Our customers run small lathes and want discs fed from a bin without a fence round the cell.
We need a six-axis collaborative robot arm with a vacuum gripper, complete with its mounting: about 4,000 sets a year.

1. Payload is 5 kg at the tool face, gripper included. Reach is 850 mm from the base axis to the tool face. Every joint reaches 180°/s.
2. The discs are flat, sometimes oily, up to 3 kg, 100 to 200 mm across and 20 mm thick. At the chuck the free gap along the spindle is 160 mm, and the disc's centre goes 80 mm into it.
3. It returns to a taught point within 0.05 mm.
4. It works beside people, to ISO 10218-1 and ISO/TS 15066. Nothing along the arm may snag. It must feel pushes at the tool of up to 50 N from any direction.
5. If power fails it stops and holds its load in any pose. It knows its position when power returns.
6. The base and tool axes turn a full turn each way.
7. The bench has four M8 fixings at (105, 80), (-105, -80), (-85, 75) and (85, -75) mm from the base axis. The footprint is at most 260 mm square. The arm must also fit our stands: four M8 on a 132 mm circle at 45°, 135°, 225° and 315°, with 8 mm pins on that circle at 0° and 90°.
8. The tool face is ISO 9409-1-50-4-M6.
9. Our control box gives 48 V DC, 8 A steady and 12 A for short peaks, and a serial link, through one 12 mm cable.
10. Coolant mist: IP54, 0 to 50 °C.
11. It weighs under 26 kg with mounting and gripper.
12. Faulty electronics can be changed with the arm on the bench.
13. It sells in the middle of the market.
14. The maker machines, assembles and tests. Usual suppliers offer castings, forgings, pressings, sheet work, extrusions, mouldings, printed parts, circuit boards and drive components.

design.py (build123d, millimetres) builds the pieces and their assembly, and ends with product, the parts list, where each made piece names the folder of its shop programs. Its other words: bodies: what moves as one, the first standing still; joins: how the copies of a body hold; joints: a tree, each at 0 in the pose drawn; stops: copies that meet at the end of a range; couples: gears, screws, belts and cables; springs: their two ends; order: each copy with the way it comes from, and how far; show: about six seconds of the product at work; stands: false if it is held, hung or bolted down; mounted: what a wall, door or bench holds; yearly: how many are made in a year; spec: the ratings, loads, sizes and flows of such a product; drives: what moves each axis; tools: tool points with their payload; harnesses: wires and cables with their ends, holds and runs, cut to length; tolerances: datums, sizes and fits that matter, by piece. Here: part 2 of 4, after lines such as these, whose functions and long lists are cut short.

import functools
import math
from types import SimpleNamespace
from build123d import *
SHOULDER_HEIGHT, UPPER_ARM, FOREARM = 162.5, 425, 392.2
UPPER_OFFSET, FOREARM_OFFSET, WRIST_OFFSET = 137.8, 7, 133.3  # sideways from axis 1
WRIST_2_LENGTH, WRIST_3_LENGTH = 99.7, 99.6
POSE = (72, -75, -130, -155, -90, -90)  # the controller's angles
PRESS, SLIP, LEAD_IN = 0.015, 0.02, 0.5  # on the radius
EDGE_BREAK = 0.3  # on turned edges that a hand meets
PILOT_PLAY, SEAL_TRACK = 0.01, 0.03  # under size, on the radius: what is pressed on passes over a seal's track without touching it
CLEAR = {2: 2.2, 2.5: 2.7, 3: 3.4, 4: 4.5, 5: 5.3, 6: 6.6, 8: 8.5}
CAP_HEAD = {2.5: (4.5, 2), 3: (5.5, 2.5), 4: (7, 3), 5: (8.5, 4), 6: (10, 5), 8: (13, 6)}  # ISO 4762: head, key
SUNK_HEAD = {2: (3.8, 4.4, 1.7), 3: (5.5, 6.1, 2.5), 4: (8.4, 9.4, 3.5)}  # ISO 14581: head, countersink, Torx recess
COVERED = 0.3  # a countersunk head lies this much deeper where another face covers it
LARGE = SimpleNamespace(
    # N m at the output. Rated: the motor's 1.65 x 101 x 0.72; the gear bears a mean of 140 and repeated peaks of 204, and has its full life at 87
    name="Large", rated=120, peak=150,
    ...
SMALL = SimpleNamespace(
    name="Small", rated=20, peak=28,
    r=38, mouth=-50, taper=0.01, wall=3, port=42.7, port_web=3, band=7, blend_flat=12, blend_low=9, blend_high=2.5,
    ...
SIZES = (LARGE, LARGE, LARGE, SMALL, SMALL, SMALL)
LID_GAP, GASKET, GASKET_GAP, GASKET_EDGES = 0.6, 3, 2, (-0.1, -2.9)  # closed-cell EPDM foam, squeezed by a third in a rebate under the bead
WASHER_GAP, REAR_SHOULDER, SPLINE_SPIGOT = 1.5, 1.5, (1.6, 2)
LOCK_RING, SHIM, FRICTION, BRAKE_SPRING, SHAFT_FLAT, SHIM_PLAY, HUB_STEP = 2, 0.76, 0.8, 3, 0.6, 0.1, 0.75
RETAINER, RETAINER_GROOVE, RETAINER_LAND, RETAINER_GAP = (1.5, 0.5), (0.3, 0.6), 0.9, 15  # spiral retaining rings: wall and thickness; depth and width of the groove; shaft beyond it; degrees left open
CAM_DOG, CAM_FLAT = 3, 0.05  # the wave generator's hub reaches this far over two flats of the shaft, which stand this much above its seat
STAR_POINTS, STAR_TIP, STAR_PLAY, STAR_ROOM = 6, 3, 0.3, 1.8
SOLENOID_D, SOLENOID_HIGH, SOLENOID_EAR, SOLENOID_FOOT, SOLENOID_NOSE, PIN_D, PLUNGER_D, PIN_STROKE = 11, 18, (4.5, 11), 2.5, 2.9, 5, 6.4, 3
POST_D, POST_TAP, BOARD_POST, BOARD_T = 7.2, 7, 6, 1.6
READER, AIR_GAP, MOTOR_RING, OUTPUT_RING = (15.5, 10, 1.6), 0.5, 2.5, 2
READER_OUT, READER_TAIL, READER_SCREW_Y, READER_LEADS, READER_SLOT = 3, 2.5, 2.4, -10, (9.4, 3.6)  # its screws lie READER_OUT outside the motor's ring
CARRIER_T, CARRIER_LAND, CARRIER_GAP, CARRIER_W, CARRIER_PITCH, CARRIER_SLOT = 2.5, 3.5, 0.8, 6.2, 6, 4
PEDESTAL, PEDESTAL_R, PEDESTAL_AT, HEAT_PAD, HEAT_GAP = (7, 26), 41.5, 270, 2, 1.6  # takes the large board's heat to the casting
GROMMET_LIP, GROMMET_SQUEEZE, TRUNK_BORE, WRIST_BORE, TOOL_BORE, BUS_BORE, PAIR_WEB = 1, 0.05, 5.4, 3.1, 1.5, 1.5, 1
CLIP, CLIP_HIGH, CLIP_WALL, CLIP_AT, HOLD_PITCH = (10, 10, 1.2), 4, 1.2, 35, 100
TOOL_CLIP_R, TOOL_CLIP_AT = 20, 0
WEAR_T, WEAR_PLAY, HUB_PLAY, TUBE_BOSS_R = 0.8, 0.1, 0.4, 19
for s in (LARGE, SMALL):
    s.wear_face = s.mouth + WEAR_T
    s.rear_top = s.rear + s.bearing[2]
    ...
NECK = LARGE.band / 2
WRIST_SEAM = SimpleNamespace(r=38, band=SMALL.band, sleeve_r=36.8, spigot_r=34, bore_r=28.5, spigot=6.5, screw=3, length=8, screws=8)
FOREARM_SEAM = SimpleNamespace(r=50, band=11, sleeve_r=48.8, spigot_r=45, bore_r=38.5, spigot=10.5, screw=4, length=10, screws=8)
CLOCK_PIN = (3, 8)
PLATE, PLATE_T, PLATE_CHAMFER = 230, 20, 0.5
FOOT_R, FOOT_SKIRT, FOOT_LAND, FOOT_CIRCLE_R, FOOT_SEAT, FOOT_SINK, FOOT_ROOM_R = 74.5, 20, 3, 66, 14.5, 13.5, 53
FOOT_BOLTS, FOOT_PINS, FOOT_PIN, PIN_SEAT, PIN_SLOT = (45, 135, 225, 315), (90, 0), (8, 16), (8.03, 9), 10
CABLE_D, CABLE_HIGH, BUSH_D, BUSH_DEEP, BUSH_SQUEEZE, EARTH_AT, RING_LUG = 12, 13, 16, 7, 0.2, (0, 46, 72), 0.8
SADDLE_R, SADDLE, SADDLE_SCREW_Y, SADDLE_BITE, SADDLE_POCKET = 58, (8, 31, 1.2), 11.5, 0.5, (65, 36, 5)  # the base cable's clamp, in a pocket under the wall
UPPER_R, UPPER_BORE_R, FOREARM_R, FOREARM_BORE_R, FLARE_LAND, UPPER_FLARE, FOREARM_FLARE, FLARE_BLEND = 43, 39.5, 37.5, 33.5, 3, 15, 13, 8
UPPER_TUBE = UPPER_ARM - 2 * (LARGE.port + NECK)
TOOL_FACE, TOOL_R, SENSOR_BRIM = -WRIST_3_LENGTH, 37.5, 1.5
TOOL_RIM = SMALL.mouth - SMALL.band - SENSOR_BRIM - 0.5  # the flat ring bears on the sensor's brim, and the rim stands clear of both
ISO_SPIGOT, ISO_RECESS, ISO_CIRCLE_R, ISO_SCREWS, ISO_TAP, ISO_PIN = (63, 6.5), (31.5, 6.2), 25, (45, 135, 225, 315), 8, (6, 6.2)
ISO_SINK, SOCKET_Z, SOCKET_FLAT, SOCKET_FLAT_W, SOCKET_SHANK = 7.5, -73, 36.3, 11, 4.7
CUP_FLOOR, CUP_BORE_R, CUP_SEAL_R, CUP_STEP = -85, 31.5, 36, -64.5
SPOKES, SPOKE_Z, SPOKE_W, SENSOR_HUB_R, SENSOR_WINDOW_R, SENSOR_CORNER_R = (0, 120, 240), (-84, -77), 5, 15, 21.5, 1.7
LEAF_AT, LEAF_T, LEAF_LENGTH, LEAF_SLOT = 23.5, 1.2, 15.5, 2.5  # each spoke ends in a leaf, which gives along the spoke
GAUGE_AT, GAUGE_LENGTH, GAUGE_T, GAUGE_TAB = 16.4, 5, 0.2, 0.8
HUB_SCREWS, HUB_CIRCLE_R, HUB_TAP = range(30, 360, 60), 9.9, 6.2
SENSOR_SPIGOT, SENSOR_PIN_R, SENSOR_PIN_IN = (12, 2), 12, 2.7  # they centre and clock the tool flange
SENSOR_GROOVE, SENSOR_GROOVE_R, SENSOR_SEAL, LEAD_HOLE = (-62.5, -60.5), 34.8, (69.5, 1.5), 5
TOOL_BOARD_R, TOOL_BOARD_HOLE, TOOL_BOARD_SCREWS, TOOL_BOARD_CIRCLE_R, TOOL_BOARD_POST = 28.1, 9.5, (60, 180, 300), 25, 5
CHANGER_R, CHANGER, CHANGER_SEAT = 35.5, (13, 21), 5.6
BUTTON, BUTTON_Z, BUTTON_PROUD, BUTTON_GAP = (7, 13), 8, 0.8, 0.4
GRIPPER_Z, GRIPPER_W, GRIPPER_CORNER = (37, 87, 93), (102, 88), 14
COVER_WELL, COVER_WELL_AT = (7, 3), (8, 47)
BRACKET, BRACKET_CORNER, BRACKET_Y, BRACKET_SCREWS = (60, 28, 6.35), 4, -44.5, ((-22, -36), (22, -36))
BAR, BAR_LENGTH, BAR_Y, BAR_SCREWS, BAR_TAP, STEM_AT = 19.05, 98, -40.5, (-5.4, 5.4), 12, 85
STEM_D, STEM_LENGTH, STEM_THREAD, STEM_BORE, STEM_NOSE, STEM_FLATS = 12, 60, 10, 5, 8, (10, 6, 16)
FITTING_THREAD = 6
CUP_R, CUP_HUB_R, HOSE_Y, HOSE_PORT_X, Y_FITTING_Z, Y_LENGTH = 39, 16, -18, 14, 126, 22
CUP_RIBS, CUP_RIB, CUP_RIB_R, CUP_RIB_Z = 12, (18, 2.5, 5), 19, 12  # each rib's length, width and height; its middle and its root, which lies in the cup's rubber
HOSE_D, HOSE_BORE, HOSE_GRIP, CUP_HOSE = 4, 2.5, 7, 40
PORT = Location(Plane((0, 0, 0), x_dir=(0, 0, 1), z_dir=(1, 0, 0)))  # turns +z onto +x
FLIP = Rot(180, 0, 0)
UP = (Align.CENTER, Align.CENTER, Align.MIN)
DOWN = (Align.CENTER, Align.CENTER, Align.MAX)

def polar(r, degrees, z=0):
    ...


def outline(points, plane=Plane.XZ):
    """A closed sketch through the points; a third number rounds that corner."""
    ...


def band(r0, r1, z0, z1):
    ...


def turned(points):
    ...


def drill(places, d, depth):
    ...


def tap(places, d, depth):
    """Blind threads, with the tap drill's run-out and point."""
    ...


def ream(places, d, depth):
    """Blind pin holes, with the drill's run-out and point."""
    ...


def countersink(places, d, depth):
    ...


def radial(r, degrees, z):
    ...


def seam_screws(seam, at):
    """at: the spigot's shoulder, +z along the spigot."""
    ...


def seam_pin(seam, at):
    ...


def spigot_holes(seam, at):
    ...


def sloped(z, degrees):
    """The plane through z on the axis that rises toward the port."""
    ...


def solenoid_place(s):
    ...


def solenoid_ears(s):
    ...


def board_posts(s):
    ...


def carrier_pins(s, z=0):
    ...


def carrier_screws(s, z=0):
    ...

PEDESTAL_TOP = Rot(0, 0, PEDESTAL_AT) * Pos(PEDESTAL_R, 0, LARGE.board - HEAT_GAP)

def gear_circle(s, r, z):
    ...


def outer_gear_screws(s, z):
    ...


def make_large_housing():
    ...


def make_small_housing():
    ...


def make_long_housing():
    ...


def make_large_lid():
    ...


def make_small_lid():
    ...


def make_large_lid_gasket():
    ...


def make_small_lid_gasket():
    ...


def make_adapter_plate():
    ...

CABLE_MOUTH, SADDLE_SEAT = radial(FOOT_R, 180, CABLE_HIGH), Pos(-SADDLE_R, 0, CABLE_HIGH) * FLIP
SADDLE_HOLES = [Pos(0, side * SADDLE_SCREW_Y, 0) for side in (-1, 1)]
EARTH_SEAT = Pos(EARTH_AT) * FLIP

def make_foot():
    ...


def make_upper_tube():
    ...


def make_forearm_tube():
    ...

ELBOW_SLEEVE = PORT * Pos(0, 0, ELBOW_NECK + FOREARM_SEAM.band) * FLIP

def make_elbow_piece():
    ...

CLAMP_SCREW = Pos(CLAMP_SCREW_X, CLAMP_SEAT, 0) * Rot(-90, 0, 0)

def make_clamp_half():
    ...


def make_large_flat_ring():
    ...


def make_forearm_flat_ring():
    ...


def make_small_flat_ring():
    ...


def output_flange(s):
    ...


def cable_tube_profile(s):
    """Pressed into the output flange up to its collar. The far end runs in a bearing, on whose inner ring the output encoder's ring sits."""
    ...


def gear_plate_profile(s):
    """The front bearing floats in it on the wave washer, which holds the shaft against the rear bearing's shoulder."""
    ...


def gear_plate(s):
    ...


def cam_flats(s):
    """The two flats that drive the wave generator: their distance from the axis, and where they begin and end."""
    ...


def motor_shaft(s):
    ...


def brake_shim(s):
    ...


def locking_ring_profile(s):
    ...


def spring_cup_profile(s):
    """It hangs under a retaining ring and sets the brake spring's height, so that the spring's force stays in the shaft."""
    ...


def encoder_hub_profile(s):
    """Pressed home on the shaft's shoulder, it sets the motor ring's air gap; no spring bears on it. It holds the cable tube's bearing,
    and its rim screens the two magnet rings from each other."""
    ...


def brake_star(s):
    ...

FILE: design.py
def reader_places(s):
    """Two heads face each other across the axis, so that their mean is free of the rings' run-out. The origin of each lies between its screws."""
    return [Rot(0, 0, s.readers_at + a) * Pos(s.motor_track[1] + READER_OUT, 0, s.post_top + CARRIER_LAND) for a in (0, 180)]


def reader_screws(s, z=0):
    return [place * Pos(0, side * READER_SCREW_Y, z) for place in reader_places(s) for side in (-1, 1)]


def carrier_outline(s):
    """A ring with two feet; the small one is open where the solenoid stands."""
    bore = s.motor_track[1] + CARRIER_GAP
    with BuildSketch() as sketch:
        Circle(bore + CARRIER_W)
        RectangleRounded(2 * s.carrier_r + POST_D - CARRIER_GAP, CARRIER_PITCH + POST_D, POST_D / 2, rotation=s.carrier_at)
        fillet([sketch.vertices().sort_by_distance(place.position)[0] for place in (Rot(0, 0, s.carrier_at + a) * Pos(bore + CARRIER_W, side * POST_D) for a in (0, 180) for side in (-1, 1))], 3)
        Circle(bore, mode=Mode.SUBTRACT)
        if s.carrier_open:
            Polygon((0, 0), *(polar(s.r + bore, a)[:2] for a in s.carrier_open), align=None, mode=Mode.SUBTRACT)
    return sketch.sketch


def carrier_slot(s):
    """The second pin's seat points at the first."""
    return carrier_pins(s)[1] * Rot(0, 0, math.degrees(math.atan2(CARRIER_PITCH / 2, s.carrier_r)))


def encoder_carrier(s):
    """Pinned and screwed to two posts of its own, it holds the read heads on two lands. Board, lid and bundles don't touch it."""
    seat = CLOCK_PIN[0] + 2 * PILOT_PLAY
    with BuildPart() as part:
        extrude(Pos(0, 0, s.post_top) * carrier_outline(s), CARRIER_LAND, (0, 0, 1))
        with Locations((0, 0, s.post_top + CARRIER_T)), PolarLocations(READER[1] / 2, 2, s.readers_at + 90):
            Box(s.r, 2 * s.r, CARRIER_LAND, align=(Align.MIN, Align.CENTER, Align.MIN), mode=Mode.SUBTRACT)
        drill(carrier_screws(s, CARRIER_T), CLEAR[3], CARRIER_T)
        drill(carrier_pins(s, CARRIER_T)[:1], seat, CARRIER_T)
        with BuildSketch(carrier_slot(s)):
            SlotOverall(CARRIER_SLOT, seat)
        extrude(amount=CARRIER_T, mode=Mode.SUBTRACT)
        drill(reader_screws(s), 2, CARRIER_LAND)
    return part.part


def wear_ring_profile(s):
    """The face seal of a turning seam: the flat ring presses it on the housing's mouth, and turns with it."""
    bore = s.gear_r - HUB_PLAY + WEAR_PLAY
    return [(s.r, 0), (s.r, WEAR_T)], [(bore, WEAR_T), (bore, 0)]


def make_large_output_flange():
    return output_flange(LARGE)


def make_small_output_flange():
    return output_flange(SMALL)


def make_large_cable_tube():
    return turned(sum(cable_tube_profile(LARGE), []))


def make_small_cable_tube():
    return turned(sum(cable_tube_profile(SMALL), []))


def make_large_gear_plate():
    return gear_plate(LARGE)


def make_small_gear_plate():
    return gear_plate(SMALL)


def make_large_motor_shaft():
    return motor_shaft(LARGE)


def make_small_motor_shaft():
    return motor_shaft(SMALL)


def make_large_locking_ring():
    return turned(sum(locking_ring_profile(LARGE), []))


def make_small_locking_ring():
    return turned(sum(locking_ring_profile(SMALL), []))


def make_large_encoder_hub():
    return turned(sum(encoder_hub_profile(LARGE), []))


def make_small_encoder_hub():
    return turned(sum(encoder_hub_profile(SMALL), []))


def make_large_brake_star():
    return brake_star(LARGE)


def make_small_brake_star():
    return brake_star(SMALL)


def make_large_brake_shim():
    return brake_shim(LARGE)


def make_small_brake_shim():
    return brake_shim(SMALL)


def make_large_spring_cup():
    return turned(sum(spring_cup_profile(LARGE), []))


def make_small_spring_cup():
    return turned(sum(spring_cup_profile(SMALL), []))


def make_large_encoder_carrier():
    return encoder_carrier(LARGE)


def make_small_encoder_carrier():
    return encoder_carrier(SMALL)


def make_large_wear_ring():
    return turned(sum(wear_ring_profile(LARGE), []))


def make_small_wear_ring():
    return turned(sum(wear_ring_profile(SMALL), []))


def board_notches(s):
    """Ways past the board for the solenoid and the motor's leads: angle, radius of the round end's centre, width."""
    return [(s.solenoid_at, s.pin_r, SOLENOID_D + 1.5), (s.leads_at, s.can_r + 3.5, 10)]


def wire_holes(s):
    """Where the bundles from the cable tube and from the port pass the board. A plug goes through, and a split grommet then grips the wires."""
    return Pos(0, 0, 0), Pos(s.board_r - s.wire_hole / 2 - 1.5, 0, 0)


def drive_board(s):
    with BuildPart() as part:
        with BuildSketch():
            Circle(s.board_r)
            with Locations(*wire_holes(s)):
                Circle(s.wire_hole / 2, mode=Mode.SUBTRACT)
            for angle, r, width in board_notches(s):
                SlotCenterPoint(polar(r + 20, angle), polar(r, angle), width, mode=Mode.SUBTRACT)
            with PolarLocations(s.motor_track[1] + READER_OUT + READER_LEADS, 2, s.readers_at):  # the read heads' plugs come up through these
                SlotOverall(*READER_SLOT, rotation=90, mode=Mode.SUBTRACT)
        extrude(amount=BOARD_T)
        drill([polar(s.post_r, a, BOARD_T) for a in s.posts], 3.2, BOARD_T)
    return part.part


def make_large_drive_board():
    return drive_board(LARGE)


def make_small_drive_board():
    return drive_board(SMALL)


# ---- Bought pieces inside a joint
def make_stator(s):
    (z0, z1), r = s.stack, s.stator_r - SLIP
    with BuildPart() as part:
        revolve(outline([(s.gap_r, z0), (r, z0), (r, z1 - LEAD_IN), (r - LEAD_IN, z1), (s.gap_r, z1)]), Axis.Z)
        with Locations((0, 0, (z0 + z1) / 2)), PolarLocations((s.gap_r + r - 1.5) / 2, 12):  # twelve coils
            Box(r - s.gap_r - 2.5, s.gap_r / 2, z1 - z0 + 2 * s.end_turn)
    return part.part


def make_rotor(s):
    with BuildPart() as part:
        revolve(outline([(s.rotor_seat_r, s.stack[0] - 1), (s.gap_r - 0.5, s.stack[0] - 1), (s.gap_r - 0.5, s.stack[1] + 1), (s.rotor_seat_r + 0.4, s.stack[1] + 1), (s.rotor_seat_r, s.stack[1] + 0.6)]), Axis.Z)
        with PolarLocations(s.gap_r - 0.5, 10, 18):  # gaps between ten magnets
            Box(4, 1.2, 60, mode=Mode.SUBTRACT)
    return part.part


def make_wave_generator(s):
    (z0, hub), z1, bore, r = s.cam, s.ring[1], s.nose_seal[0] / 2, s.mesh_r - 0.7
    with BuildPart() as part:
        revolve(outline([(bore, s.cam_face), (bore + 3, s.cam_face), (bore + 3, z0), (0.74 * r, z0), (0.74 * r, z0 + 1.2), (0.93 * r, z0 + 1.2), (0.93 * r, z0), (r, z0), (r, z1), (0.93 * r, z1),
                         (0.93 * r, z1 - 1.2), (0.74 * r, z1 - 1.2), (0.74 * r, z1), (bore + 4, z1), (bore + 4, hub + CAM_DOG), (bore, hub + CAM_DOG)]), Axis.Z)
        with BuildSketch(Plane.XY.offset(hub)):
            Circle((s.bearing[0] + SHIM_PLAY) / 2)
            Rectangle(2 * cam_flats(s)[0] + SHIM_PLAY, 2 * r, mode=Mode.INTERSECT)
        extrude(amount=CAM_DOG, mode=Mode.SUBTRACT)
    return part.part


def o_ring_heights(s, z0, z1):
    """The middles of the grooves in two mounting faces; they squeeze the cord by a quarter."""
    return z0 + 0.375 * s.cord, z1 - 0.375 * s.cord


def o_ring_grooves(s, bore, z0, z1):
    for z in o_ring_heights(s, z0, z1):
        revolve(outline(band(bore / 2 - 0.2 * s.cord, bore / 2 + 1.2 * s.cord, z - 0.375 * s.cord, z + 0.375 * s.cord)), Axis.Z, mode=Mode.SUBTRACT)


def make_flexspline(s):
    r, brim_r, web = s.mesh_r - 0.05, s.outer_circle_r - 4, s.plate - 1
    with BuildPart() as part:
        revolve(outline([(r - 0.6, s.ring[0] + 0.8), (r, s.ring[0] + 0.8), (r, web - 0.6), (brim_r, web - 0.6), (brim_r, s.race[1]), (s.gear_r - PILOT_PLAY, s.race[1]),
                         (s.gear_r - PILOT_PLAY, s.plate), (brim_r, s.plate), (brim_r, web), (r - 0.6, web)]), Axis.Z)
        drill(outer_gear_screws(s, s.race[1]), CLEAR[s.gear_screw], s.brim)
        o_ring_grooves(s, s.o_rings[1], s.race[1], s.plate)
    return part.part


def make_circular_spline(s):
    """Its ground spigot centres it in the output bearing."""
    (z0, z1), spigot_r = s.ring, s.mesh_r + SPLINE_SPIGOT[0] - PILOT_PLAY / 2
    top = z1 + SPLINE_SPIGOT[1]
    with BuildPart() as part:
        revolve(outline([(s.mesh_r, z0), (s.ring_r - LEAD_IN, z0), (s.ring_r, z0 + LEAD_IN), (s.ring_r, z1), (spigot_r, z1), (spigot_r, top - 0.3), (spigot_r - 0.3, top),
                         (s.mesh_r + 0.5, top), (s.mesh_r + 0.5, z1), (s.mesh_r, z1)]), Axis.Z)
        drill(gear_circle(s, s.inner_circle_r, z0), CLEAR[s.gear_screw], z1 - z0)
        o_ring_grooves(s, s.o_rings[0], z0, z1)
    return part.part


def raceway(s, play):
    middle = (s.race_step[1] + s.race[1]) / 2
    return [(s.roller_r + play, middle - s.roller), (s.roller_r + s.roller + play, middle), (s.roller_r + play, middle + s.roller)]


def inner_race_thread(s):
    return s.inner_seat + s.inner_screw + 1 - s.ring[1]


def make_output_bearing_inner(s):
    (r, step), face, top, bore, pilot_r = s.race_step, s.ring[1], s.race[1] - 0.5, s.mesh_r + 0.8, s.mesh_r + SPLINE_SPIGOT[0]
    floor = face + SPLINE_SPIGOT[1] + 0.5
    with BuildPart() as part:
        revolve(outline([(pilot_r, face), (r, face), (r, step), (s.roller_r, step), *raceway(s, 0), (s.roller_r, top), (bore, top), (bore, floor), (pilot_r, floor)]), Axis.Z)
        drill(gear_circle(s, s.inner_circle_r, s.ring[1]), s.gear_screw, inner_race_thread(s))
    return part.part


def make_output_bearing_outer(s):
    (z0, z1), r, bore, (mouth_r, step) = s.race, s.gear_r - PILOT_PLAY, s.roller_r + 0.04, (v + 0.5 for v in s.race_step)
    with BuildPart() as part:
        revolve(outline([(r, z0), (mouth_r, z0), (mouth_r, step), (bore, step), *raceway(s, 0.04), (bore, z1), (r, z1)]), Axis.Z)
        drill(outer_gear_screws(s, z0), CLEAR[s.gear_screw], z1 - z0)
    return part.part


def ball_track(r, width):
    return [(r, width / 2 - 1), (r + 0.6, width / 2), (r, width / 2 + 1)]


def make_bearing_inner(size, r):
    bore, width = size[0] / 2, size[2]
    return turned([(bore, 0.2), (bore + 0.2, 0), (r, 0), *ball_track(r, width), (r, width), (bore + 0.2, width), (bore, width - 0.2)])


def make_bearing_outer(size, inner_r):
    bore, r, width = inner_r + 0.04, size[1] / 2, size[2]
    return turned([(bore, 0), (r - 0.3, 0), (r, 0.3), (r, width - 0.3), (r - 0.3, width), (bore, width), *ball_track(bore, width)[::-1]])


def tube_ring_r(s):
    """The outside of the tube bearing's inner ring."""
    return s.tube_bearing[0] / 2 + 1.2


def make_wave_washer(s):
    return turned(band(s.bearing[1] / 2 - 2.2, s.bearing[1] / 2 - 0.3, 0, WASHER_GAP))


def make_shaft_seal(size):
    """Its lip is drawn into the shaft."""
    bore, r, width = size[0] / 2, size[1] / 2 + PRESS, size[2]
    return turned([(bore + 0.6, 0), (r - 0.4, 0), (r, 0.4), (r, width), (r - 0.9, width), (r - 0.9, 1), (bore + 1.2, 1), (bore + 1, width - 0.3), (bore + 0.3, width - 0.3), (bore - 0.2, width - 0.8)])


def make_brake_spring(s):
    return turned(band(spring_cup_profile(s)[0][0][0] + 0.3, s.shim_r - 0.3, 0, BRAKE_SPRING))


def make_friction_ring(s):
    return turned(band((s.bearing[0] + STAR_PLAY) / 2, s.shim_r, 0, FRICTION))


def make_retaining_ring(shaft_d):
    """One open turn of flat wire."""
    bore = shaft_d / 2 - RETAINER_GROOVE[0]
    with BuildPart() as part:
        revolve(outline(band(bore, bore + RETAINER[0], 0, RETAINER[1])), Axis.Z, 360 - RETAINER_GAP)
    return part.part


def make_motor_encoder_ring(s):
    return turned(band(*s.motor_track, s.track - MOTOR_RING, s.track))


def make_output_encoder_ring(s):
    bore, foot_r, r, under = s.tube_bearing[0] / 2 + SLIP, tube_ring_r(s) - 0.2, s.output_track[1], s.track - OUTPUT_RING
    return turned([(bore, under), (foot_r, under), (foot_r, under + 0.5), (r, under + 0.5), (r, s.track), (bore, s.track)])


def make_heat_pad():
    """Drawn as cut: the board squeezes it into the gap over the pedestal."""
    with BuildPart() as part:
        Box(PEDESTAL[0], PEDESTAL[1] - 1, HEAT_PAD, align=DOWN)
    return part.part


def pair_places(bore):
    """The power pair and the twisted bus pair pass a grommet or clip side by side, each in a hole of its own."""
    return Pos(0, -(BUS_BORE + PAIR_WEB) / 2, 0), Pos(0, (bore + PAIR_WEB) / 2, 0)


def make_wire_grommet(hole, bore):
    r, lip_r = hole / 2 + GROMMET_SQUEEZE, hole / 2 + GROMMET_LIP
    low, high = -GROMMET_LIP, BOARD_T + GROMMET_LIP
    with BuildPart() as part:
        revolve(outline([(0, low), (r, low), (lip_r, 0), (r, 0), (r, BOARD_T), (lip_r, BOARD_T), (lip_r, high), (0, high)]), Axis.Z)
        for place, d in zip(pair_places(bore), (bore, BUS_BORE)):
            drill([place * Pos(0, 0, high)], d, high - low)
    return part.part


def make_wire_clip(bore, seat_r=None):
    """Its origin is between the wires, and its foot lies toward +x: flat, or with the curve of a tube's bore."""
    width, length, t = CLIP
    with BuildPart() as part:
        with Locations((CLIP_HIGH - SLIP, 0, 0)):
            Box(t, width, length, align=(Align.MAX, Align.CENTER, Align.CENTER))
            Box(CLIP_HIGH + bore / 2 + CLIP_WALL, bore + PAIR_WEB + BUS_BORE + 2 * CLIP_WALL, length / 2, align=(Align.MAX, Align.CENTER, Align.CENTER))
        if seat_r:
            with Locations((CLIP_HIGH - seat_r, 0, 0)):
                Cylinder(seat_r - SLIP, length, mode=Mode.INTERSECT)
        for place, d in zip(pair_places(bore), (bore, BUS_BORE)):
            with Locations(place):
                Cylinder(d / 2, length, mode=Mode.SUBTRACT)
                Box(CLIP_HIGH, 0.5, length, align=(Align.MAX, Align.CENTER, Align.CENTER), mode=Mode.SUBTRACT)
    return part.part


def make_encoder_reader():
    """It reaches over both rings. Its two countersunk screws centre it."""
    with BuildPart() as part:
        with Locations((READER_TAIL, 0, 0)):
            Box(*READER, align=(Align.MAX, Align.CENTER, Align.MIN))
        countersink([(0, side * READER_SCREW_Y, READER[2]) for side in (-1, 1)], 2, READER[2])
    return part.part


def make_brake_solenoid():
    (x, y), guide, bore = SOLENOID_EAR, PIN_D / 2 + 0.05, PLUNGER_D / 2 + 0.05
    with BuildPart() as part:
        extrude(outline([(-3, -4), (x - 3, -y - 3.2, 2), (x + 3.2, -y - 3.2, 3), (x + 3.2, y + 3.2, 3), (x - 3, y + 3.2, 2), (-3, 4)], Plane.XY), SOLENOID_FOOT, (0, 0, 1))
        Cylinder(SOLENOID_D / 2, SOLENOID_HIGH, align=UP)
        Cylinder(PIN_D / 2 + 2, SOLENOID_NOSE, align=DOWN)  # guides the pin down to the star
        revolve(outline([(0, -SOLENOID_NOSE), (guide, -SOLENOID_NOSE), (guide, 2), (bore, 2), (bore, 9), (2.4, 9), (2.4, 16), (0, 16)]), Axis.Z, mode=Mode.SUBTRACT)
        drill([(x, side * y, SOLENOID_FOOT) for side in (-1, 1)], CLEAR[3], SOLENOID_FOOT)
    return part.part


def make_brake_pin():
    r, tip, step = PIN_D / 2, -SOLENOID_NOSE, 2 + PIN_STROKE
    return turned([(0, tip), (r - 0.3, tip), (r, tip + 0.3), (r, step), (PLUNGER_D / 2, step), (PLUNGER_D / 2, 9), (0, 9)])


def make_pin_spring():
    return turned(band(1.7, 2.1, 9, 16))


def standoff_thread(length):
    return min(length - 1, 6)


def make_standoff(length, d=3):
    with BuildPart() as part:
        with BuildSketch():
            RegularPolygon((d + 2.5) / 2, 6, major_radius=False)
        extrude(amount=length)
        Cylinder(d / 2, 2 * d, align=DOWN)
        drill([(0, 0, length)], d, standoff_thread(length))
    return part.part


# ---- Tool flange and force sensor
def sensor_profile():
    w, shoulder, collar, (under, deck) = WRIST_SEAM, SMALL.mouth - SMALL.band, CUP_SEAL_R - 0.3, SPOKE_Z
    top, brim, (g0, g1), pilot_r, tip = shoulder + w.spigot, shoulder - SENSOR_BRIM, SENSOR_GROOVE, SENSOR_SPIGOT[0] / 2 - PILOT_PLAY, under - SENSOR_SPIGOT[1]
    return ([(pilot_r - 0.3, tip), (pilot_r, tip + 0.3), (pilot_r, under), (CUP_BORE_R - 0.5, under), (CUP_BORE_R - 0.5, CUP_STEP + 0.5), (collar, CUP_STEP + 0.5),
             (collar, g0), (SENSOR_GROOVE_R, g0), (SENSOR_GROOVE_R, g1), (collar, g1), (collar, brim),
             (TOOL_R - EDGE_BREAK, brim), (TOOL_R, brim + EDGE_BREAK), (TOOL_R, shoulder - EDGE_BREAK), (TOOL_R - EDGE_BREAK, shoulder),
             (w.spigot_r - SLIP, shoulder), (w.spigot_r - SLIP, top - LEAD_IN), (w.spigot_r - LEAD_IN, top)],
            [(w.bore_r, top), (w.bore_r, deck), (3, deck), (3, tip)])


SENSOR_PIN_SEAT = Pos(-SENSOR_PIN_R, 0, SPOKE_Z[0])
TOOL_BOARD_POSTS = [Pos(polar(TOOL_BOARD_CIRCLE_R, a, SPOKE_Z[1])) * Rot(0, 0, a + 30) for a in TOOL_BOARD_SCREWS]


def sensor_windows():
    with BuildSketch() as sketch:
        Circle(SENSOR_WINDOW_R)
        with PolarLocations(0, len(SPOKES), SPOKES[0]):
            Rectangle(LEAF_AT, LEAF_LENGTH, align=(Align.MIN, Align.CENTER))
            Rectangle(LEAF_AT, SPOKE_W, align=(Align.MIN, Align.CENTER), mode=Mode.SUBTRACT)
        Circle(SENSOR_HUB_R, mode=Mode.SUBTRACT)
        fillet(sketch.vertices(), SENSOR_CORNER_R)
    return sketch.sketch


def make_sensor_body():
    with BuildPart() as part:
        revolve(outline(sum(sensor_profile(), [])), Axis.Z)
        extrude(sensor_windows(), -SPOKE_Z[0], (0, 0, -1), mode=Mode.SUBTRACT)
        with BuildSketch(Plane.XY.offset(SPOKE_Z[1])), PolarLocations(LEAF_AT + LEAF_T + LEAF_SLOT / 2, len(SPOKES), SPOKES[0]):
            SlotOverall(LEAF_LENGTH, LEAF_SLOT, rotation=90)
        extrude(amount=SPOKE_Z[0] - SPOKE_Z[1], mode=Mode.SUBTRACT)
        countersink([polar(HUB_CIRCLE_R, a, SPOKE_Z[1]) for a in HUB_SCREWS], 4, SPOKE_Z[1] - SPOKE_Z[0])
        ream([SENSOR_PIN_SEAT * FLIP], CLOCK_PIN[0] + 2 * PILOT_PLAY, SENSOR_PIN_IN + 0.3)
        drill(TOOL_BOARD_POSTS, 2.5, SPOKE_Z[1] - SPOKE_Z[0])
        drill([radial(CUP_BORE_R, 0, SOCKET_Z)], LEAD_HOLE, 4)
        spigot_holes(WRIST_SEAM, Pos(0, 0, SMALL.mouth - SMALL.band))
    return part.part


def tool_flange_profile():
    spigot_r, shoulder, recess_r, recess = ISO_SPIGOT[0] / 2, TOOL_FACE + ISO_SPIGOT[1], ISO_RECESS[0] / 2, TOOL_FACE + ISO_RECESS[1]
    hub, pilot_r, floor = SPOKE_Z[0], SENSOR_SPIGOT[0] / 2, SPOKE_Z[0] - SENSOR_SPIGOT[1] - 0.5
    return ([(spigot_r - LEAD_IN, TOOL_FACE), (spigot_r, TOOL_FACE + LEAD_IN), (spigot_r, shoulder), (TOOL_R - 2.5, shoulder), (TOOL_R, shoulder + 2.5),
             (TOOL_R, TOOL_RIM - EDGE_BREAK), (TOOL_R - EDGE_BREAK, TOOL_RIM)],
            [(CUP_SEAL_R + 0.4, TOOL_RIM), (CUP_SEAL_R, TOOL_RIM - 1), (CUP_SEAL_R, CUP_STEP), (CUP_BORE_R, CUP_STEP), (CUP_BORE_R, hub),
             (pilot_r + 0.3, hub), (pilot_r, hub - 0.3), (pilot_r, floor), (0, floor), (0, recess), (recess_r, recess), (recess_r, TOOL_FACE + LEAD_IN), (recess_r + LEAD_IN, TOOL_FACE)])


def make_tool_flange():
    with BuildPart() as part:
        revolve(outline(sum(tool_flange_profile(), [])), Axis.Z)
        revolve(outline(band(SENSOR_HUB_R, CUP_BORE_R, CUP_FLOOR, SPOKE_Z[0])), Axis.Z, mode=Mode.SUBTRACT)  # only the sensor's hub bears
        tap([Pos(polar(ISO_CIRCLE_R, a, TOOL_FACE)) * FLIP for a in ISO_SCREWS], 6, ISO_TAP)
        ream([Pos(ISO_CIRCLE_R, 0, TOOL_FACE) * FLIP], *ISO_PIN)
        tap([polar(HUB_CIRCLE_R, a, SPOKE_Z[0]) for a in HUB_SCREWS], 4, HUB_TAP)
        drill([SENSOR_PIN_SEAT], CLOCK_PIN[0], CLOCK_PIN[1] - SENSOR_PIN_IN)
        with Locations(*(polar(ISO_CIRCLE_R, a, TOOL_FACE) for a in ISO_SCREWS)):
            Cone(ISO_SINK / 2, ISO_SINK / 2 - 1, 1, align=UP, mode=Mode.SUBTRACT)
        notch = [(SOCKET_FLAT + out, SOCKET_Z + side * (SOCKET_FLAT_W / 2 + out)) for side, out in ((-1, 2), (-1, 0), (1, 0), (1, 2))]
        extrude(outline(notch), TOOL_R, both=True, mode=Mode.SUBTRACT)
        drill([radial(SOCKET_FLAT, 0, SOCKET_Z)], 8, 7)
    return part.part


def make_tool_board():
    with BuildPart() as part:
        with BuildSketch():
            Circle(TOOL_BOARD_R)
            SlotCenterPoint((TOOL_BOARD_R + 5, 0), (TOOL_BOARD_R - 6, 0), LEAD_HOLE + 1, mode=Mode.SUBTRACT)  # way for the socket's leads
        extrude(amount=BOARD_T)
        drill([(0, 0, BOARD_T)], TOOL_BOARD_HOLE, BOARD_T)
        drill([polar(TOOL_BOARD_CIRCLE_R, a, BOARD_T) for a in TOOL_BOARD_SCREWS], CLEAR[2.5], BOARD_T)
    return part.part


def make_strain_gauge():
    """A foil that is wrapped round its spoke. One full bridge lies on top and underside, the other on the flanks, both at the hub's end; leads and thermistor sit on the tab"""
    high = SPOKE_Z[1] - SPOKE_Z[0]
    with BuildPart() as part:
        with BuildSketch(Plane.YZ):
            Rectangle(SPOKE_W + 2 * GAUGE_T, high + 2 * GAUGE_T)
            Rectangle(SPOKE_W, high / 2 + GAUGE_TAB, align=(Align.CENTER, Align.MIN))
            Rectangle(SPOKE_W, high, mode=Mode.SUBTRACT)
        extrude(amount=GAUGE_LENGTH)
    return part.part


def make_lead_bush():
    return turned(band(LEAD_HOLE / 2 - 0.4, LEAD_HOLE / 2 + 0.05, -2.4, 0))


def make_tool_socket():  # M8, eight pins, IEC 61076-2-104
    return turned([(0, -SOCKET_SHANK), (4, -SOCKET_SHANK), (4, 0), (5, 0), (5, 1.5), (4, 1.5), (4, 7), (2.8, 7), (2.8, 3), (0, 3)])


# ---- Gripper
GRIPPER_SEATS = [Pos(polar(ISO_CIRCLE_R, a + 45, CHANGER[0] + COVERED)) * FLIP for a in ISO_SCREWS]
COVER_WELLS = [Pos(0, COVER_WELL_AT[0], 0) * radial(GRIPPER_W[0] / 2, a, COVER_WELL_AT[1]) for a in (0, 180)]
COVER_SEATS = [well * Pos(0, 0, -COVER_WELL[1]) for well in COVER_WELLS]
BAR_SEATS = [Pos(x, BAR_Y, COVERED) * FLIP for x in BAR_SCREWS]


def make_tool_plug():
    """An angled M8 plug; its cable leaves along +x."""
    with BuildPart() as part:
        revolve(outline([(0, 7.2), (4, 7.2), (4, 1.5), (5, 1.5), (5, 19, 3), (0, 19)]), Axis.Z)
        with Locations(Pos(0, 0, 14) * PORT):
            Cone(4.6, 3, 21, align=UP)
    return part.part


def make_changer_robot_side():
    with BuildPart() as part:
        revolve(outline([(0, -4), (ISO_RECESS[0] / 2 - LEAD_IN, -4), (ISO_RECESS[0] / 2 - SLIP, -3.5), (ISO_RECESS[0] / 2 - SLIP, 0), (CHANGER_R - 1.5, 0), (CHANGER_R, 1.5),
                         (CHANGER_R, CHANGER[0]), (16, CHANGER[0]), (16, 5), (0, 5)]), Axis.Z)
        drill([polar(ISO_CIRCLE_R, a, CHANGER[0]) for a in ISO_SCREWS], CLEAR[6], CHANGER[0])
        drill([polar(ISO_CIRCLE_R, a, CHANGER[0]) for a in ISO_SCREWS], 11, CHANGER[0] - CHANGER_SEAT)
        drill([Pos(ISO_CIRCLE_R, 0, 0) * FLIP], ISO_PIN[0] + 0.05, 4.1)
        drill([radial(CHANGER_R, 270, 7)], 8, 8)
        for gap, mode in ((BUTTON_GAP, Mode.SUBTRACT), (0, Mode.ADD)):  # the release button, as one with the body
            with BuildSketch(radial(CHANGER_R + BUTTON_PROUD, 0, BUTTON_Z)):
                RectangleRounded(BUTTON[0] + 2 * gap, BUTTON[1] + 2 * gap, 1.5 + gap)
            extrude(amount=-3, mode=mode)
    return part.part


def make_changer_plug():
    return turned([(0, -7), (4, -7), (4, 0), (4.5, 0), (4.5, 6), (5.8, 7), (5.8, 18, 3), (0, 18)])


def make_changer_tool_side():
    with BuildPart() as part:
        revolve(outline([(0, 5.2), (15.4, 5.2), (15.95, 6), (15.95, CHANGER[0]), (CHANGER_R - 0.6, CHANGER[0]), (CHANGER_R, CHANGER[0] + 0.6), (CHANGER_R, CHANGER[1]), (0, CHANGER[1])]), Axis.Z)
        countersink(GRIPPER_SEATS, 4, 9)
    return part.part


def rounded_square(z, width, corner):
    with BuildSketch(Plane.XY.offset(z)) as sketch:
        RectangleRounded(width, width, corner)
    return sketch.sketch


def make_gripper_hood():
    with BuildPart() as part:
        loft([rounded_square(CHANGER[1], 74, 30), rounded_square(GRIPPER_Z[0] - 5, GRIPPER_W[0] - 2, GRIPPER_CORNER + 2), rounded_square(GRIPPER_Z[0], GRIPPER_W[0], GRIPPER_CORNER)], ruled=True)
        drill([Pos(polar(ISO_CIRCLE_R, a + 45, CHANGER[1])) * FLIP for a in ISO_SCREWS], 4, 10)
    return part.part


def make_gripper_body():
    with BuildPart() as part:
        loft([rounded_square(z, w, GRIPPER_CORNER) for z, w in zip(GRIPPER_Z, GRIPPER_W)])
        drill(COVER_WELLS, *COVER_WELL)
        drill(COVER_SEATS, 3, POST_TAP)
        drill([(x, y, GRIPPER_Z[1]) for x, y in BRACKET_SCREWS], CLEAR[4], 2)
    return part.part


def make_gripper_face():
    with BuildPart() as part:
        extrude(rounded_square(GRIPPER_Z[1], GRIPPER_W[1] - 3, GRIPPER_CORNER - 1), GRIPPER_Z[2] - GRIPPER_Z[1])
        drill([(x, y, GRIPPER_Z[2]) for x, y in BRACKET_SCREWS], 4, GRIPPER_Z[2] - GRIPPER_Z[1])
        drill([(side * HOSE_PORT_X, HOSE_Y, GRIPPER_Z[2]) for side in (-1, 1)], 5, GRIPPER_Z[2] - GRIPPER_Z[1])
    return part.part


def make_bar_bracket():
    with BuildPart() as part:
        with BuildSketch(), Locations((0, BRACKET_Y)):
            RectangleRounded(*BRACKET[:2], BRACKET_CORNER)
        extrude(amount=BRACKET[2])
        drill([(x, y, BRACKET[2]) for x, y in BRACKET_SCREWS], CLEAR[4], BRACKET[2])
        countersink(BAR_SEATS, 4, BRACKET[2])
    return part.part


STEM_SEAT = Pos(0, -BAR / 2, STEM_AT) * Rot(90, 0, 0)

def make_cup_bar():
    with BuildPart() as part:
        Box(BAR, BAR, BAR_LENGTH, align=UP)
        tap([Pos(x, 0, 0) * FLIP for x in BAR_SCREWS], 4, BAR_TAP)
        drill([STEM_SEAT], STEM_THREAD, BAR)
    return part.part


def cup_stem_profile():
    r, thread, end = STEM_D / 2, STEM_THREAD / 2, STEM_LENGTH + STEM_NOSE
    return ([(thread - 0.7, -BAR), (thread, 0.7 - BAR), (thread, -2), (thread - 0.8, -2), (thread - 0.8, 0), (r, 0), (r, STEM_LENGTH),
             (thread - 0.8, STEM_LENGTH), (thread - 0.8, STEM_LENGTH + 2), (thread, STEM_LENGTH + 2), (thread, end - 0.7), (thread - 0.7, end)],
            [(STEM_BORE / 2, end), (STEM_BORE / 2, -BAR)])


def make_cup_stem():
    across, z0, z1 = STEM_FLATS
    with BuildPart() as part:
        revolve(outline(sum(cup_stem_profile(), [])), Axis.Z)
        drill([Pos(0, 0, -BAR) * FLIP], FITTING_THREAD, 6)
        with Locations(*[radial(across / 2, a, (z0 + z1) / 2) for a in (0, 180)]):
            Box(z1 - z0, STEM_D, 2, align=UP, mode=Mode.SUBTRACT)
    return part.part


def make_cup_hub():
    return turned([(STEM_THREAD / 2, 0), (8, 0), (9, 3), (CUP_HUB_R, 4), (CUP_HUB_R, 10), (2, 10), (2, STEM_NOSE + 0.6), (STEM_THREAD / 2, STEM_NOSE + 0.6)])


def make_suction_cup():
    """Its ribs press on the disc, and oil escapes between them."""
    with BuildPart() as part:
        add(turned([(2, 10), (CUP_HUB_R, 10), (CUP_HUB_R, 6), (CUP_R, 9, 3), (CUP_R, 16), (CUP_R - 2, 20), (CUP_R - 4, 20), (CUP_R - 10, 14), (2, 13)]))
        with Locations((0, 0, CUP_RIB_Z)), PolarLocations(CUP_RIB_R, CUP_RIBS):
            Box(*CUP_RIB, align=UP)
    return part.part


def make_elbow_fitting():
    """M6 to a 4 mm hose, which leaves along +x."""
    high = HOSE_Y - BAR_Y - BAR / 2
    with BuildPart() as part:
        revolve(outline([(0, -4), (FITTING_THREAD / 2, -4), (FITTING_THREAD / 2, 0), (5, 0), (5, high + 5, 3), (0, high + 5)]), Axis.Z)
        with Locations(Pos(0, 0, high) * PORT):
            Cylinder(4.4, 10, align=UP)
            Cylinder(1.2, 10, align=UP, mode=Mode.SUBTRACT)
        drill([Pos(10, 0, high) * PORT], HOSE_D, HOSE_GRIP)
        drill([(0, 0, high + 1.5)], 2.6, high + 6)
    return part.part


def make_straight_fitting():
    return turned([(1.2, -4), (2.5, -4), (2.5, 0), (4, 0), (4, 5), (1.2, 5)])


def make_cup_hose():
    """Short and straight, it carries the Y fitting."""
    return turned(band(HOSE_BORE / 2, HOSE_D / 2 + PRESS, 0, CUP_HOSE))


def make_y_fitting():
    with BuildPart() as part:
        with BuildSketch():
            SlotCenterToCenter(9, 9)
        extrude(amount=10)
        with Locations((0, 0, 10)):
            Cylinder(4.2, Y_LENGTH - 10, align=UP)
        drill([(0, 0, Y_LENGTH)], HOSE_D, HOSE_GRIP)
        drill([(x, 0, 8) for x in (-4.5, 4.5)], 2.4, 8)
        drill([(0, 0, Y_LENGTH)], 2.4, Y_LENGTH - 6)
        with Locations((0, 0, 7)):
            Box(12, 3, 3, mode=Mode.SUBTRACT)
    return part.part


# ---- Standard parts
def screw(points, key, top, deep):
    with BuildPart() as part:
        revolve(outline(points), Axis.Z)
        with BuildSketch(Plane.XY.offset(top)):
            RegularPolygon(key / 2, 6, major_radius=False)
        extrude(amount=-deep, mode=Mode.SUBTRACT)
    return part.part


def shank(d, length):
    return [(0, -length), (0.39 * d, -length), (d / 2, 0.12 * d - length)]


def make_cap_screw(d, length):
    head, key = CAP_HEAD[d]
    return screw([*shank(d, length), (d / 2, 0), (head / 2, 0), (head / 2, 0.9 * d), (0.45 * head, d), (0, d)], key, d, 0.55 * d)


def make_sunk_screw(d, length):
    """Its origin is the countersink's rim; the head lies 0.15 under it."""
    head, sink, key = SUNK_HEAD[d]
    return screw([*shank(d, length), (d / 2, (d - sink) / 2), (head / 2, (head - sink) / 2), (head / 2, -0.15), (0, -0.15)], 0.8 * key, -0.15, 0.4 * d)


def make_button_screw(length):
    return screw([*shank(3, length), (1.5, 0), (2.85, 0), (2.85, 0.25), (2.4, 1.1, 1.5), (1.3, 1.65), (0, 1.65)], 2, 1.65, 1.1)


def make_dowel(d, length):
    return turned([(0, 0), (0.4 * d, 0), (d / 2, 0.1 * d), (d / 2, length - 0.1 * d), (0.4 * d, length), (0, length)])


def make_o_ring(bore, cord):
    with BuildPart() as part:
        Torus((bore + cord) / 2, cord / 2)
    return part.part


def make_cable_bush():
    """Drawn as moulded: its wall is squeezed between the cable and the hole."""
    bore, r = CABLE_D / 2 - BUSH_SQUEEZE, BUSH_D / 2 + BUSH_SQUEEZE
    return turned([(bore, -BUSH_DEEP), (r - 0.7, -BUSH_DEEP), (r, 1 - BUSH_DEEP), (r, 0), (r + 0.8, 0), (r, 3), (bore, 3)])


def make_cable_saddle():
    """It presses the cable into its bed in the foot, on the screen that is folded back over the jacket."""
    width, length, t = SADDLE
    with BuildPart() as part:
        with BuildSketch(Plane.YZ):
            with Locations((0, -SADDLE_BITE)):
                Circle(CABLE_D / 2 + t)
            Rectangle(length, 2 * t)
            with Locations((0, -SADDLE_BITE)):
                Circle(CABLE_D / 2, mode=Mode.SUBTRACT)
            Rectangle(length, CABLE_D, align=(Align.CENTER, Align.MIN), mode=Mode.INTERSECT)
        extrude(amount=width / 2, both=True)
        drill([p * FLIP for p in SADDLE_HOLES], CLEAR[4], t)
    return part.part


# ---- Places. H: each joint's housing; O: its output, clocked as the piece that it is fixed to
q1, q2, q3, q4, q5, q6 = POSE
GROUND = Rot(0, 0, 90 - q1)
FOOT = GROUND * Pos(0, 0, PLATE_T)
O1 = FOOT * Pos(0, 0, SHOULDER_HEIGHT)
H1 = O1 * Rot(0, 0, q1)
O2 = H1 * Pos(UPPER_OFFSET, 0, 0) * PORT
H2 = O2 * Rot(0, 0, 90 + q2)
H3 = H2 * Pos(UPPER_ARM, 0, 0) * Rot(0, 0, 180)
O3 = H3 * Rot(0, 0, 180 + q3)
ELBOW = O3 * Pos(0, 0, FOREARM_OFFSET - UPPER_OFFSET)
H4 = ELBOW * Pos(FOREARM, 0, 0) * Rot(0, 180, 0)
O4 = H4 * Rot(0, 0, -90 - q4)
H5 = O4 * Pos(0, 0, FOREARM_OFFSET - WRIST_OFFSET) * PORT
O5 = H5 * Rot(0, 0, -q5)
H6 = O5 * Pos(0, 0, -WRIST_2_LENGTH) * PORT
O6 = H6 * Rot(0, 0, -q6)
TOOL = O6 * Pos(0, 0, TOOL_FACE) * FLIP
HOUSINGS, OUTPUTS = (H1, H2, H3, H4, H5, H6), (O1, O2, O3, O4, O5, O6)
LARGE_AT, SMALL_AT, LARGE_OUT, SMALL_OUT = HOUSINGS[:3], HOUSINGS[3:], OUTPUTS[:3], OUTPUTS[3:]
MODULES = list(zip(SIZES, HOUSINGS))

CLAMP_SEAMS = [O1 * Pos(0, 0, LARGE.mouth - NECK), O2 * Pos(0, 0, LARGE.mouth - NECK), H2 * PORT * Pos(0, 0, LARGE.port + NECK),
               H3 * PORT * Pos(0, 0, LARGE.port + NECK), O3 * Pos(0, 0, LARGE.mouth - NECK)]
CLAMPS = [seam * Rot(0, 0, a) for seam in CLAMP_SEAMS for a in (0, 180)]
WRIST_SEAMS = [H4 * PORT * Pos(0, 0, SMALL.port), *(o * Pos(0, 0, SMALL.mouth - SMALL.band) for o in SMALL_OUT)]
FOREARM_AT = ELBOW * ELBOW_SLEEVE * FLIP
SOCKET = O6 * radial(SOCKET_FLAT, 0, SOCKET_Z) * Rot(0, 0, 90)
CHANGER_SOCKET = TOOL * radial(CHANGER_R, 270, 7)
BRACKET_AT = TOOL * Pos(0, 0, GRIPPER_Z[2])
BAR_AT = BRACKET_AT * Pos(0, BAR_Y, BRACKET[2])
STEM = BAR_AT * STEM_SEAT
CUP = STEM * Pos(0, 0, STEM_LENGTH)
CUP_FITTING = STEM * Pos(0, 0, -BAR) * FLIP * Rot(0, 0, 90)
HOSE_FITTINGS = [BRACKET_AT * Pos(side * HOSE_PORT_X, HOSE_Y, 0) for side in (-1, 1)]
Y_FITTING = TOOL * Pos(0, HOSE_Y, Y_FITTING_Z) * Rot(0, 0, 45)
CABLE_BUSH = FOOT * CABLE_MOUTH
# The grommets of each board, at its cable tube and at its port; the thick trunk ends at the elbow's port
GROMMETS = [("Trunk grommet-1", "Trunk grommet-2"), ("Trunk grommet-3", "Trunk grommet-4"), ("Elbow grommet-1", "Trunk grommet-5"),
            ("Wrist grommet-1", "Wrist grommet-2"), ("Wrist grommet-3", "Wrist grommet-4"), ("Tool grommet-1", "Wrist grommet-5")]
GROMMET_AT = {name: h * Pos(0, 0, s.board) * hole for (s, h), names in zip(MODULES, GROMMETS) for name, hole in zip(names, wire_holes(s))}
TRUNK_CLIPS = {f"Trunk clip-{k + 2}": CLAMP_SEAMS[2] * Pos(UPPER_BORE_R - CLIP_HIGH, 0, UPPER_TUBE / 2 + k * HOLD_PITCH) for k in (-1, 0, 1)}
WIRE_CLIP = FOREARM_AT * Pos(FOREARM_BORE_R - CLIP_HIGH, 0, CLIP_AT)
TOOL_CLIP = O6 * Rot(0, 0, TOOL_CLIP_AT) * Location(Plane((TOOL_CLIP_R, 0, SMALL.flange_floor - CLIP_HIGH), (0, 0, 1), (0, 1, 0)))


def lifted(places, *heights):
    return [place * Pos(0, 0, z) for place in places for z in heights]


def each(places, spots):
    return [place * spot for place in places for spot in spots]


def bearing_heights(s):
    return s.bulkhead[0] - s.bearing[2], s.rear


def seal_places(s):
    """At the nose and in the gear plate. Both lips face the gear's grease."""
    return Pos(0, 0, s.ring[0] - s.nose_seal[2]), Pos(0, 0, gear_plate_profile(s)[1][4][1]) * FLIP


def grommet_places(piece):
    return [place for name, place in GROMMET_AT.items() if name.startswith(piece)]


def star_place(s):
    return Pos(0, 0, s.star) * Rot(0, 0, s.solenoid_at + 180 / STAR_POINTS)


def gasket_place(s):
    return Location(sloped(s.seam, s.seam_slope)) * Pos(0, 0, (GASKET_GAP - GASKET) / 2)


if __name__ == "__main__":
    L, S = LARGE, SMALL

    def copies(piece, places):
        return [place * piece for place in places]

    def lid_standoffs(high):
        return copies(make_standoff(high), [h * p * Pos(0, 0, BOARD_POST + BOARD_T) for s, h in MODULES for p, n in zip(board_posts(s), s.lid_posts) if n == high])

    button_screw, pin = make_button_screw(6), make_dowel(*CLOCK_PIN)
    assembly = Compound(children=[
        GROUND * make_adapter_plate(),  # Adapter plate-1
        FOOT * make_foot(),  # Foot-1
        *copies(make_dowel(*FOOT_PIN), [FOOT * Pos(polar(FOOT_CIRCLE_R, a, -FOOT_PIN[1] / 2)) for a in FOOT_PINS]),  # Foot pin
        *copies(make_cap_screw(8, 25), [FOOT * Pos(polar(FOOT_CIRCLE_R, a, FOOT_SEAT)) for a in FOOT_BOLTS]),  # Foot bolt
        CABLE_BUSH * make_cable_bush(),  # Cable grommet-1
        FOOT * SADDLE_SEAT * make_cable_saddle(),  # Cable saddle-1
        *copies(make_cap_screw(4, 8), lifted(each([FOOT * SADDLE_SEAT], SADDLE_HOLES), SADDLE[2])),  # Saddle screw
        FOOT * EARTH_SEAT * Pos(0, 0, RING_LUG) * make_cap_screw(4, 8),  # Earth screw-1
        *copies(make_large_housing(), LARGE_AT),  # Large housing
        *copies(make_small_housing(), (H4, H6)),  # Small housing
        H5 * make_long_housing(),  # Long housing-1
        CLAMP_SEAMS[2] * make_upper_tube(),  # Upper tube-1
        ELBOW * make_elbow_piece(),  # Elbow piece-1
        FOREARM_AT * make_forearm_tube(),  # Forearm tube-1
        *copies(make_clamp_half(), CLAMPS),  # Clamp half
        *copies(make_cap_screw(5, 20), each(CLAMPS, [CLAMP_SCREW])),  # Clamp screw
        *copies(make_sunk_screw(4, 10), seam_screws(FOREARM_SEAM, ELBOW * ELBOW_SLEEVE)),  # Forearm screw
        *copies(make_sunk_screw(3, 8), [p for seam in WRIST_SEAMS for p in seam_screws(WRIST_SEAM, seam)]),  # Wrist screw
        *copies(pin, [seam_pin(FOREARM_SEAM, ELBOW * ELBOW_SLEEVE) * FLIP, *(seam_pin(WRIST_SEAM, seam) * FLIP for seam in WRIST_SEAMS)]),  # Clocking pin
        *copies(make_large_flat_ring(), lifted(CLAMP_SEAMS, -NECK)),  # Large flat ring
        ELBOW * ELBOW_SLEEVE * make_forearm_flat_ring(),  # Forearm flat ring-1
        *copies(make_small_flat_ring(), WRIST_SEAMS),  # Small flat ring
        *copies(make_large_lid(), LARGE_AT),  # Large lid
        *copies(make_large_lid_gasket(), each(LARGE_AT, [gasket_place(L)])),  # Large lid gasket
        *copies(make_large_output_flange(), LARGE_OUT),  # Large output flange
        *copies(make_large_cable_tube(), LARGE_OUT),  # Large cable tube
        *copies(make_large_wear_ring(), lifted(LARGE_OUT, L.mouth)),  # Large wear ring
        *copies(make_cap_screw(L.gear_screw, L.inner_screw), each(LARGE_OUT, gear_circle(L, L.inner_circle_r, L.inner_seat))),  # Large output screw
        *copies(make_cap_screw(L.gear_screw, L.outer_screw), each(LARGE_AT, outer_gear_screws(L, L.race[0]))),  # Large gear screw
        *copies(make_circular_spline(L), LARGE_OUT),  # Large circular spline
        *copies(make_flexspline(L), LARGE_AT),  # Large flexspline
        *copies(make_o_ring(L.o_rings[0], L.cord), lifted(LARGE_OUT, *o_ring_heights(L, *L.ring))),  # Large spline seal
        *copies(make_o_ring(L.o_rings[1], L.cord), lifted(LARGE_AT, *o_ring_heights(L, L.race[1], L.plate))),  # Large brim seal
        *copies(make_wave_generator(L), LARGE_AT),  # Large wave generator
        *copies(make_retaining_ring(L.nose_seal[0]), lifted(LARGE_AT, L.cam_face - RETAINER[1])),  # Large gear retaining ring
        *copies(make_output_bearing_inner(L), LARGE_OUT),  # Large output bearing inner ring
        *copies(make_output_bearing_outer(L), LARGE_AT),  # Large output bearing outer ring
        *copies(make_large_gear_plate(), LARGE_AT),  # Large gear plate
        *copies(make_shaft_seal(L.nose_seal), each(LARGE_AT, seal_places(L)[:1])),  # Large shaft seal
        *copies(make_shaft_seal(L.plate_seal), each(LARGE_AT, seal_places(L)[1:])),  # Large plate seal
        *copies(make_large_motor_shaft(), LARGE_AT),  # Large motor shaft
        *copies(make_stator(L), LARGE_AT),  # Large stator
        *copies(make_rotor(L), LARGE_AT),  # Large rotor
        *copies(make_bearing_inner(L.bearing, L.inner_ring_r), lifted(LARGE_AT, *bearing_heights(L))),  # Large motor bearing inner ring
        *copies(make_bearing_outer(L.bearing, L.inner_ring_r), lifted(LARGE_AT, *bearing_heights(L))),  # Large motor bearing outer ring
        *copies(make_wave_washer(L), lifted(LARGE_AT, bearing_heights(L)[0] - WASHER_GAP)),  # Large wave washer
        *copies(make_large_locking_ring(), lifted(LARGE_AT, L.rear_top)),  # Large locking ring
        *copies(make_large_brake_shim(), lifted(LARGE_AT, L.star - FRICTION - SHIM, L.star + L.star_t + FRICTION)),  # Large brake shim
        *copies(make_friction_ring(L), lifted(LARGE_AT, L.star - FRICTION, L.star + L.star_t)),  # Large friction ring
        *copies(make_large_brake_star(), each(LARGE_AT, [star_place(L)])),  # Large brake star
        *copies(make_brake_spring(L), lifted(LARGE_AT, L.spring)),  # Large brake spring
        *copies(make_large_spring_cup(), LARGE_AT),  # Large spring cup
        *copies(make_retaining_ring(L.bearing[0]), lifted(LARGE_AT, L.retainer)),  # Large brake retaining ring
        *copies(make_large_encoder_hub(), LARGE_AT),  # Large encoder hub
        *copies(make_motor_encoder_ring(L), LARGE_AT),  # Large motor encoder ring
        *copies(make_bearing_inner(L.tube_bearing, tube_ring_r(L)), lifted(LARGE_OUT, L.tube_shoulder)),  # Large tube bearing inner ring
        *copies(make_bearing_outer(L.tube_bearing, tube_ring_r(L)), lifted(LARGE_AT, L.tube_shoulder)),  # Large tube bearing outer ring
        *copies(make_output_encoder_ring(L), LARGE_OUT),  # Large output encoder ring
        *copies(make_large_encoder_carrier(), LARGE_AT),  # Large encoder carrier
        *copies(make_large_drive_board(), lifted(LARGE_AT, L.board)),  # Large drive board
        *copies(make_heat_pad(), lifted(each(LARGE_AT, [PEDESTAL_TOP]), HEAT_GAP)),  # Thermal pad
        *copies(make_small_lid(), SMALL_AT),  # Small lid
        *copies(make_small_lid_gasket(), each(SMALL_AT, [gasket_place(S)])),  # Small lid gasket
        *copies(make_small_output_flange(), SMALL_OUT),  # Small output flange
        *copies(make_small_cable_tube(), SMALL_OUT),  # Small cable tube
        *copies(make_small_wear_ring(), lifted(SMALL_OUT, S.mouth)),  # Small wear ring
        *copies(make_cap_screw(S.gear_screw, S.inner_screw), each(SMALL_OUT, gear_circle(S, S.inner_circle_r, S.inner_seat))),  # Small output screw
        *copies(make_cap_screw(S.gear_screw, S.outer_screw), each(SMALL_AT, outer_gear_screws(S, S.race[0]))),  # Small gear screw
        *copies(make_circular_spline(S), SMALL_OUT),  # Small circular spline
        *copies(make_flexspline(S), SMALL_AT),  # Small flexspline
        *copies(make_o_ring(S.o_rings[0], S.cord), lifted(SMALL_OUT, *o_ring_heights(S, *S.ring))),  # Small spline seal
        *copies(make_o_ring(S.o_rings[1], S.cord), lifted(SMALL_AT, *o_ring_heights(S, S.race[1], S.plate))),  # Small brim seal
        *copies(make_wave_generator(S), SMALL_AT),  # Small wave generator
        *copies(make_retaining_ring(S.nose_seal[0]), lifted(SMALL_AT, S.cam_face - RETAINER[1])),  # Small gear retaining ring
        *copies(make_output_bearing_inner(S), SMALL_OUT),  # Small output bearing inner ring
        *copies(make_output_bearing_outer(S), SMALL_AT),  # Small output bearing outer ring
        *copies(make_small_gear_plate(), SMALL_AT),  # Small gear plate
        *copies(make_shaft_seal(S.nose_seal), each(SMALL_AT, seal_places(S)[:1])),  # Small shaft seal
        *copies(make_shaft_seal(S.plate_seal), each(SMALL_AT, seal_places(S)[1:])),  # Small plate seal
        *copies(make_small_motor_shaft(), SMALL_AT),  # Small motor shaft
        *copies(make_stator(S), SMALL_AT),  # Small stator
        *copies(make_rotor(S), SMALL_AT),  # Small rotor
        *copies(make_bearing_inner(S.bearing, S.inner_ring_r), lifted(SMALL_AT, *bearing_heights(S))),  # Small motor bearing inner ring
        *copies(make_bearing_outer(S.bearing, S.inner_ring_r), lifted(SMALL_AT, *bearing_heights(S))),  # Small motor bearing outer ring
        *copies(make_wave_washer(S), lifted(SMALL_AT, bearing_heights(S)[0] - WASHER_GAP)),  # Small wave washer
        *copies(make_small_locking_ring(), lifted(SMALL_AT, S.rear_top)),  # Small locking ring
        *copies(make_small_brake_shim(), lifted(SMALL_AT, S.star - FRICTION - SHIM, S.star + S.star_t + FRICTION)),  # Small brake shim
        *copies(make_friction_ring(S), lifted(SMALL_AT, S.star - FRICTION, S.star + S.star_t)),  # Small friction ring
        *copies(make_small_brake_star(), each(SMALL_AT, [star_place(S)])),  # Small brake star
        *copies(make_brake_spring(S), lifted(SMALL_AT, S.spring)),  # Small brake spring
        *copies(make_small_spring_cup(), SMALL_AT),  # Small spring cup
        *copies(make_retaining_ring(S.bearing[0]), lifted(SMALL_AT, S.retainer)),  # Small brake retaining ring
        *copies(make_small_encoder_hub(), SMALL_AT),  # Small encoder hub
        *copies(make_motor_encoder_ring(S), SMALL_AT),  # Small motor encoder ring
        *copies(make_bearing_inner(S.tube_bearing, tube_ring_r(S)), lifted(SMALL_OUT, S.tube_shoulder)),  # Small tube bearing inner ring
        *copies(make_bearing_outer(S.tube_bearing, tube_ring_r(S)), lifted(SMALL_AT, S.tube_shoulder)),  # Small tube bearing outer ring
        *copies(make_output_encoder_ring(S), SMALL_OUT),  # Small output encoder ring
        *copies(make_small_encoder_carrier(), SMALL_AT),  # Small encoder carrier
        *copies(make_small_drive_board(), lifted(SMALL_AT, S.board)),  # Small drive board
        *copies(make_brake_solenoid(), [h * solenoid_place(s) for s, h in MODULES]),  # Brake solenoid
        *copies(make_brake_pin(), [h * solenoid_place(s) for s, h in MODULES]),  # Brake pin
        *copies(make_pin_spring(), [h * solenoid_place(s) for s, h in MODULES]),  # Pin spring
        *copies(make_cap_screw(3, 8), [p for s, h in MODULES for p in lifted(each([h], solenoid_ears(s)), SOLENOID_FOOT)]),  # Solenoid screw
        *copies(make_standoff(BOARD_POST), [h * p for s, h in MODULES for p in board_posts(s)]),  # Board standoff
        *copies(pin, [h * p for s, h in MODULES for p in carrier_pins(s, CARRIER_T - CLOCK_PIN[1])]),  # Carrier pin
        *copies(make_button_screw(8), [h * p for s, h in MODULES for p in carrier_screws(s, CARRIER_T)]),  # Carrier screw
        *copies(make_encoder_reader(), [h * p for s, h in MODULES for p in reader_places(s)]),  # Encoder reader
        *copies(make_sunk_screw(2, 5), [h * p for s, h in MODULES for p in reader_screws(s, READER[2])]),  # Reader screw
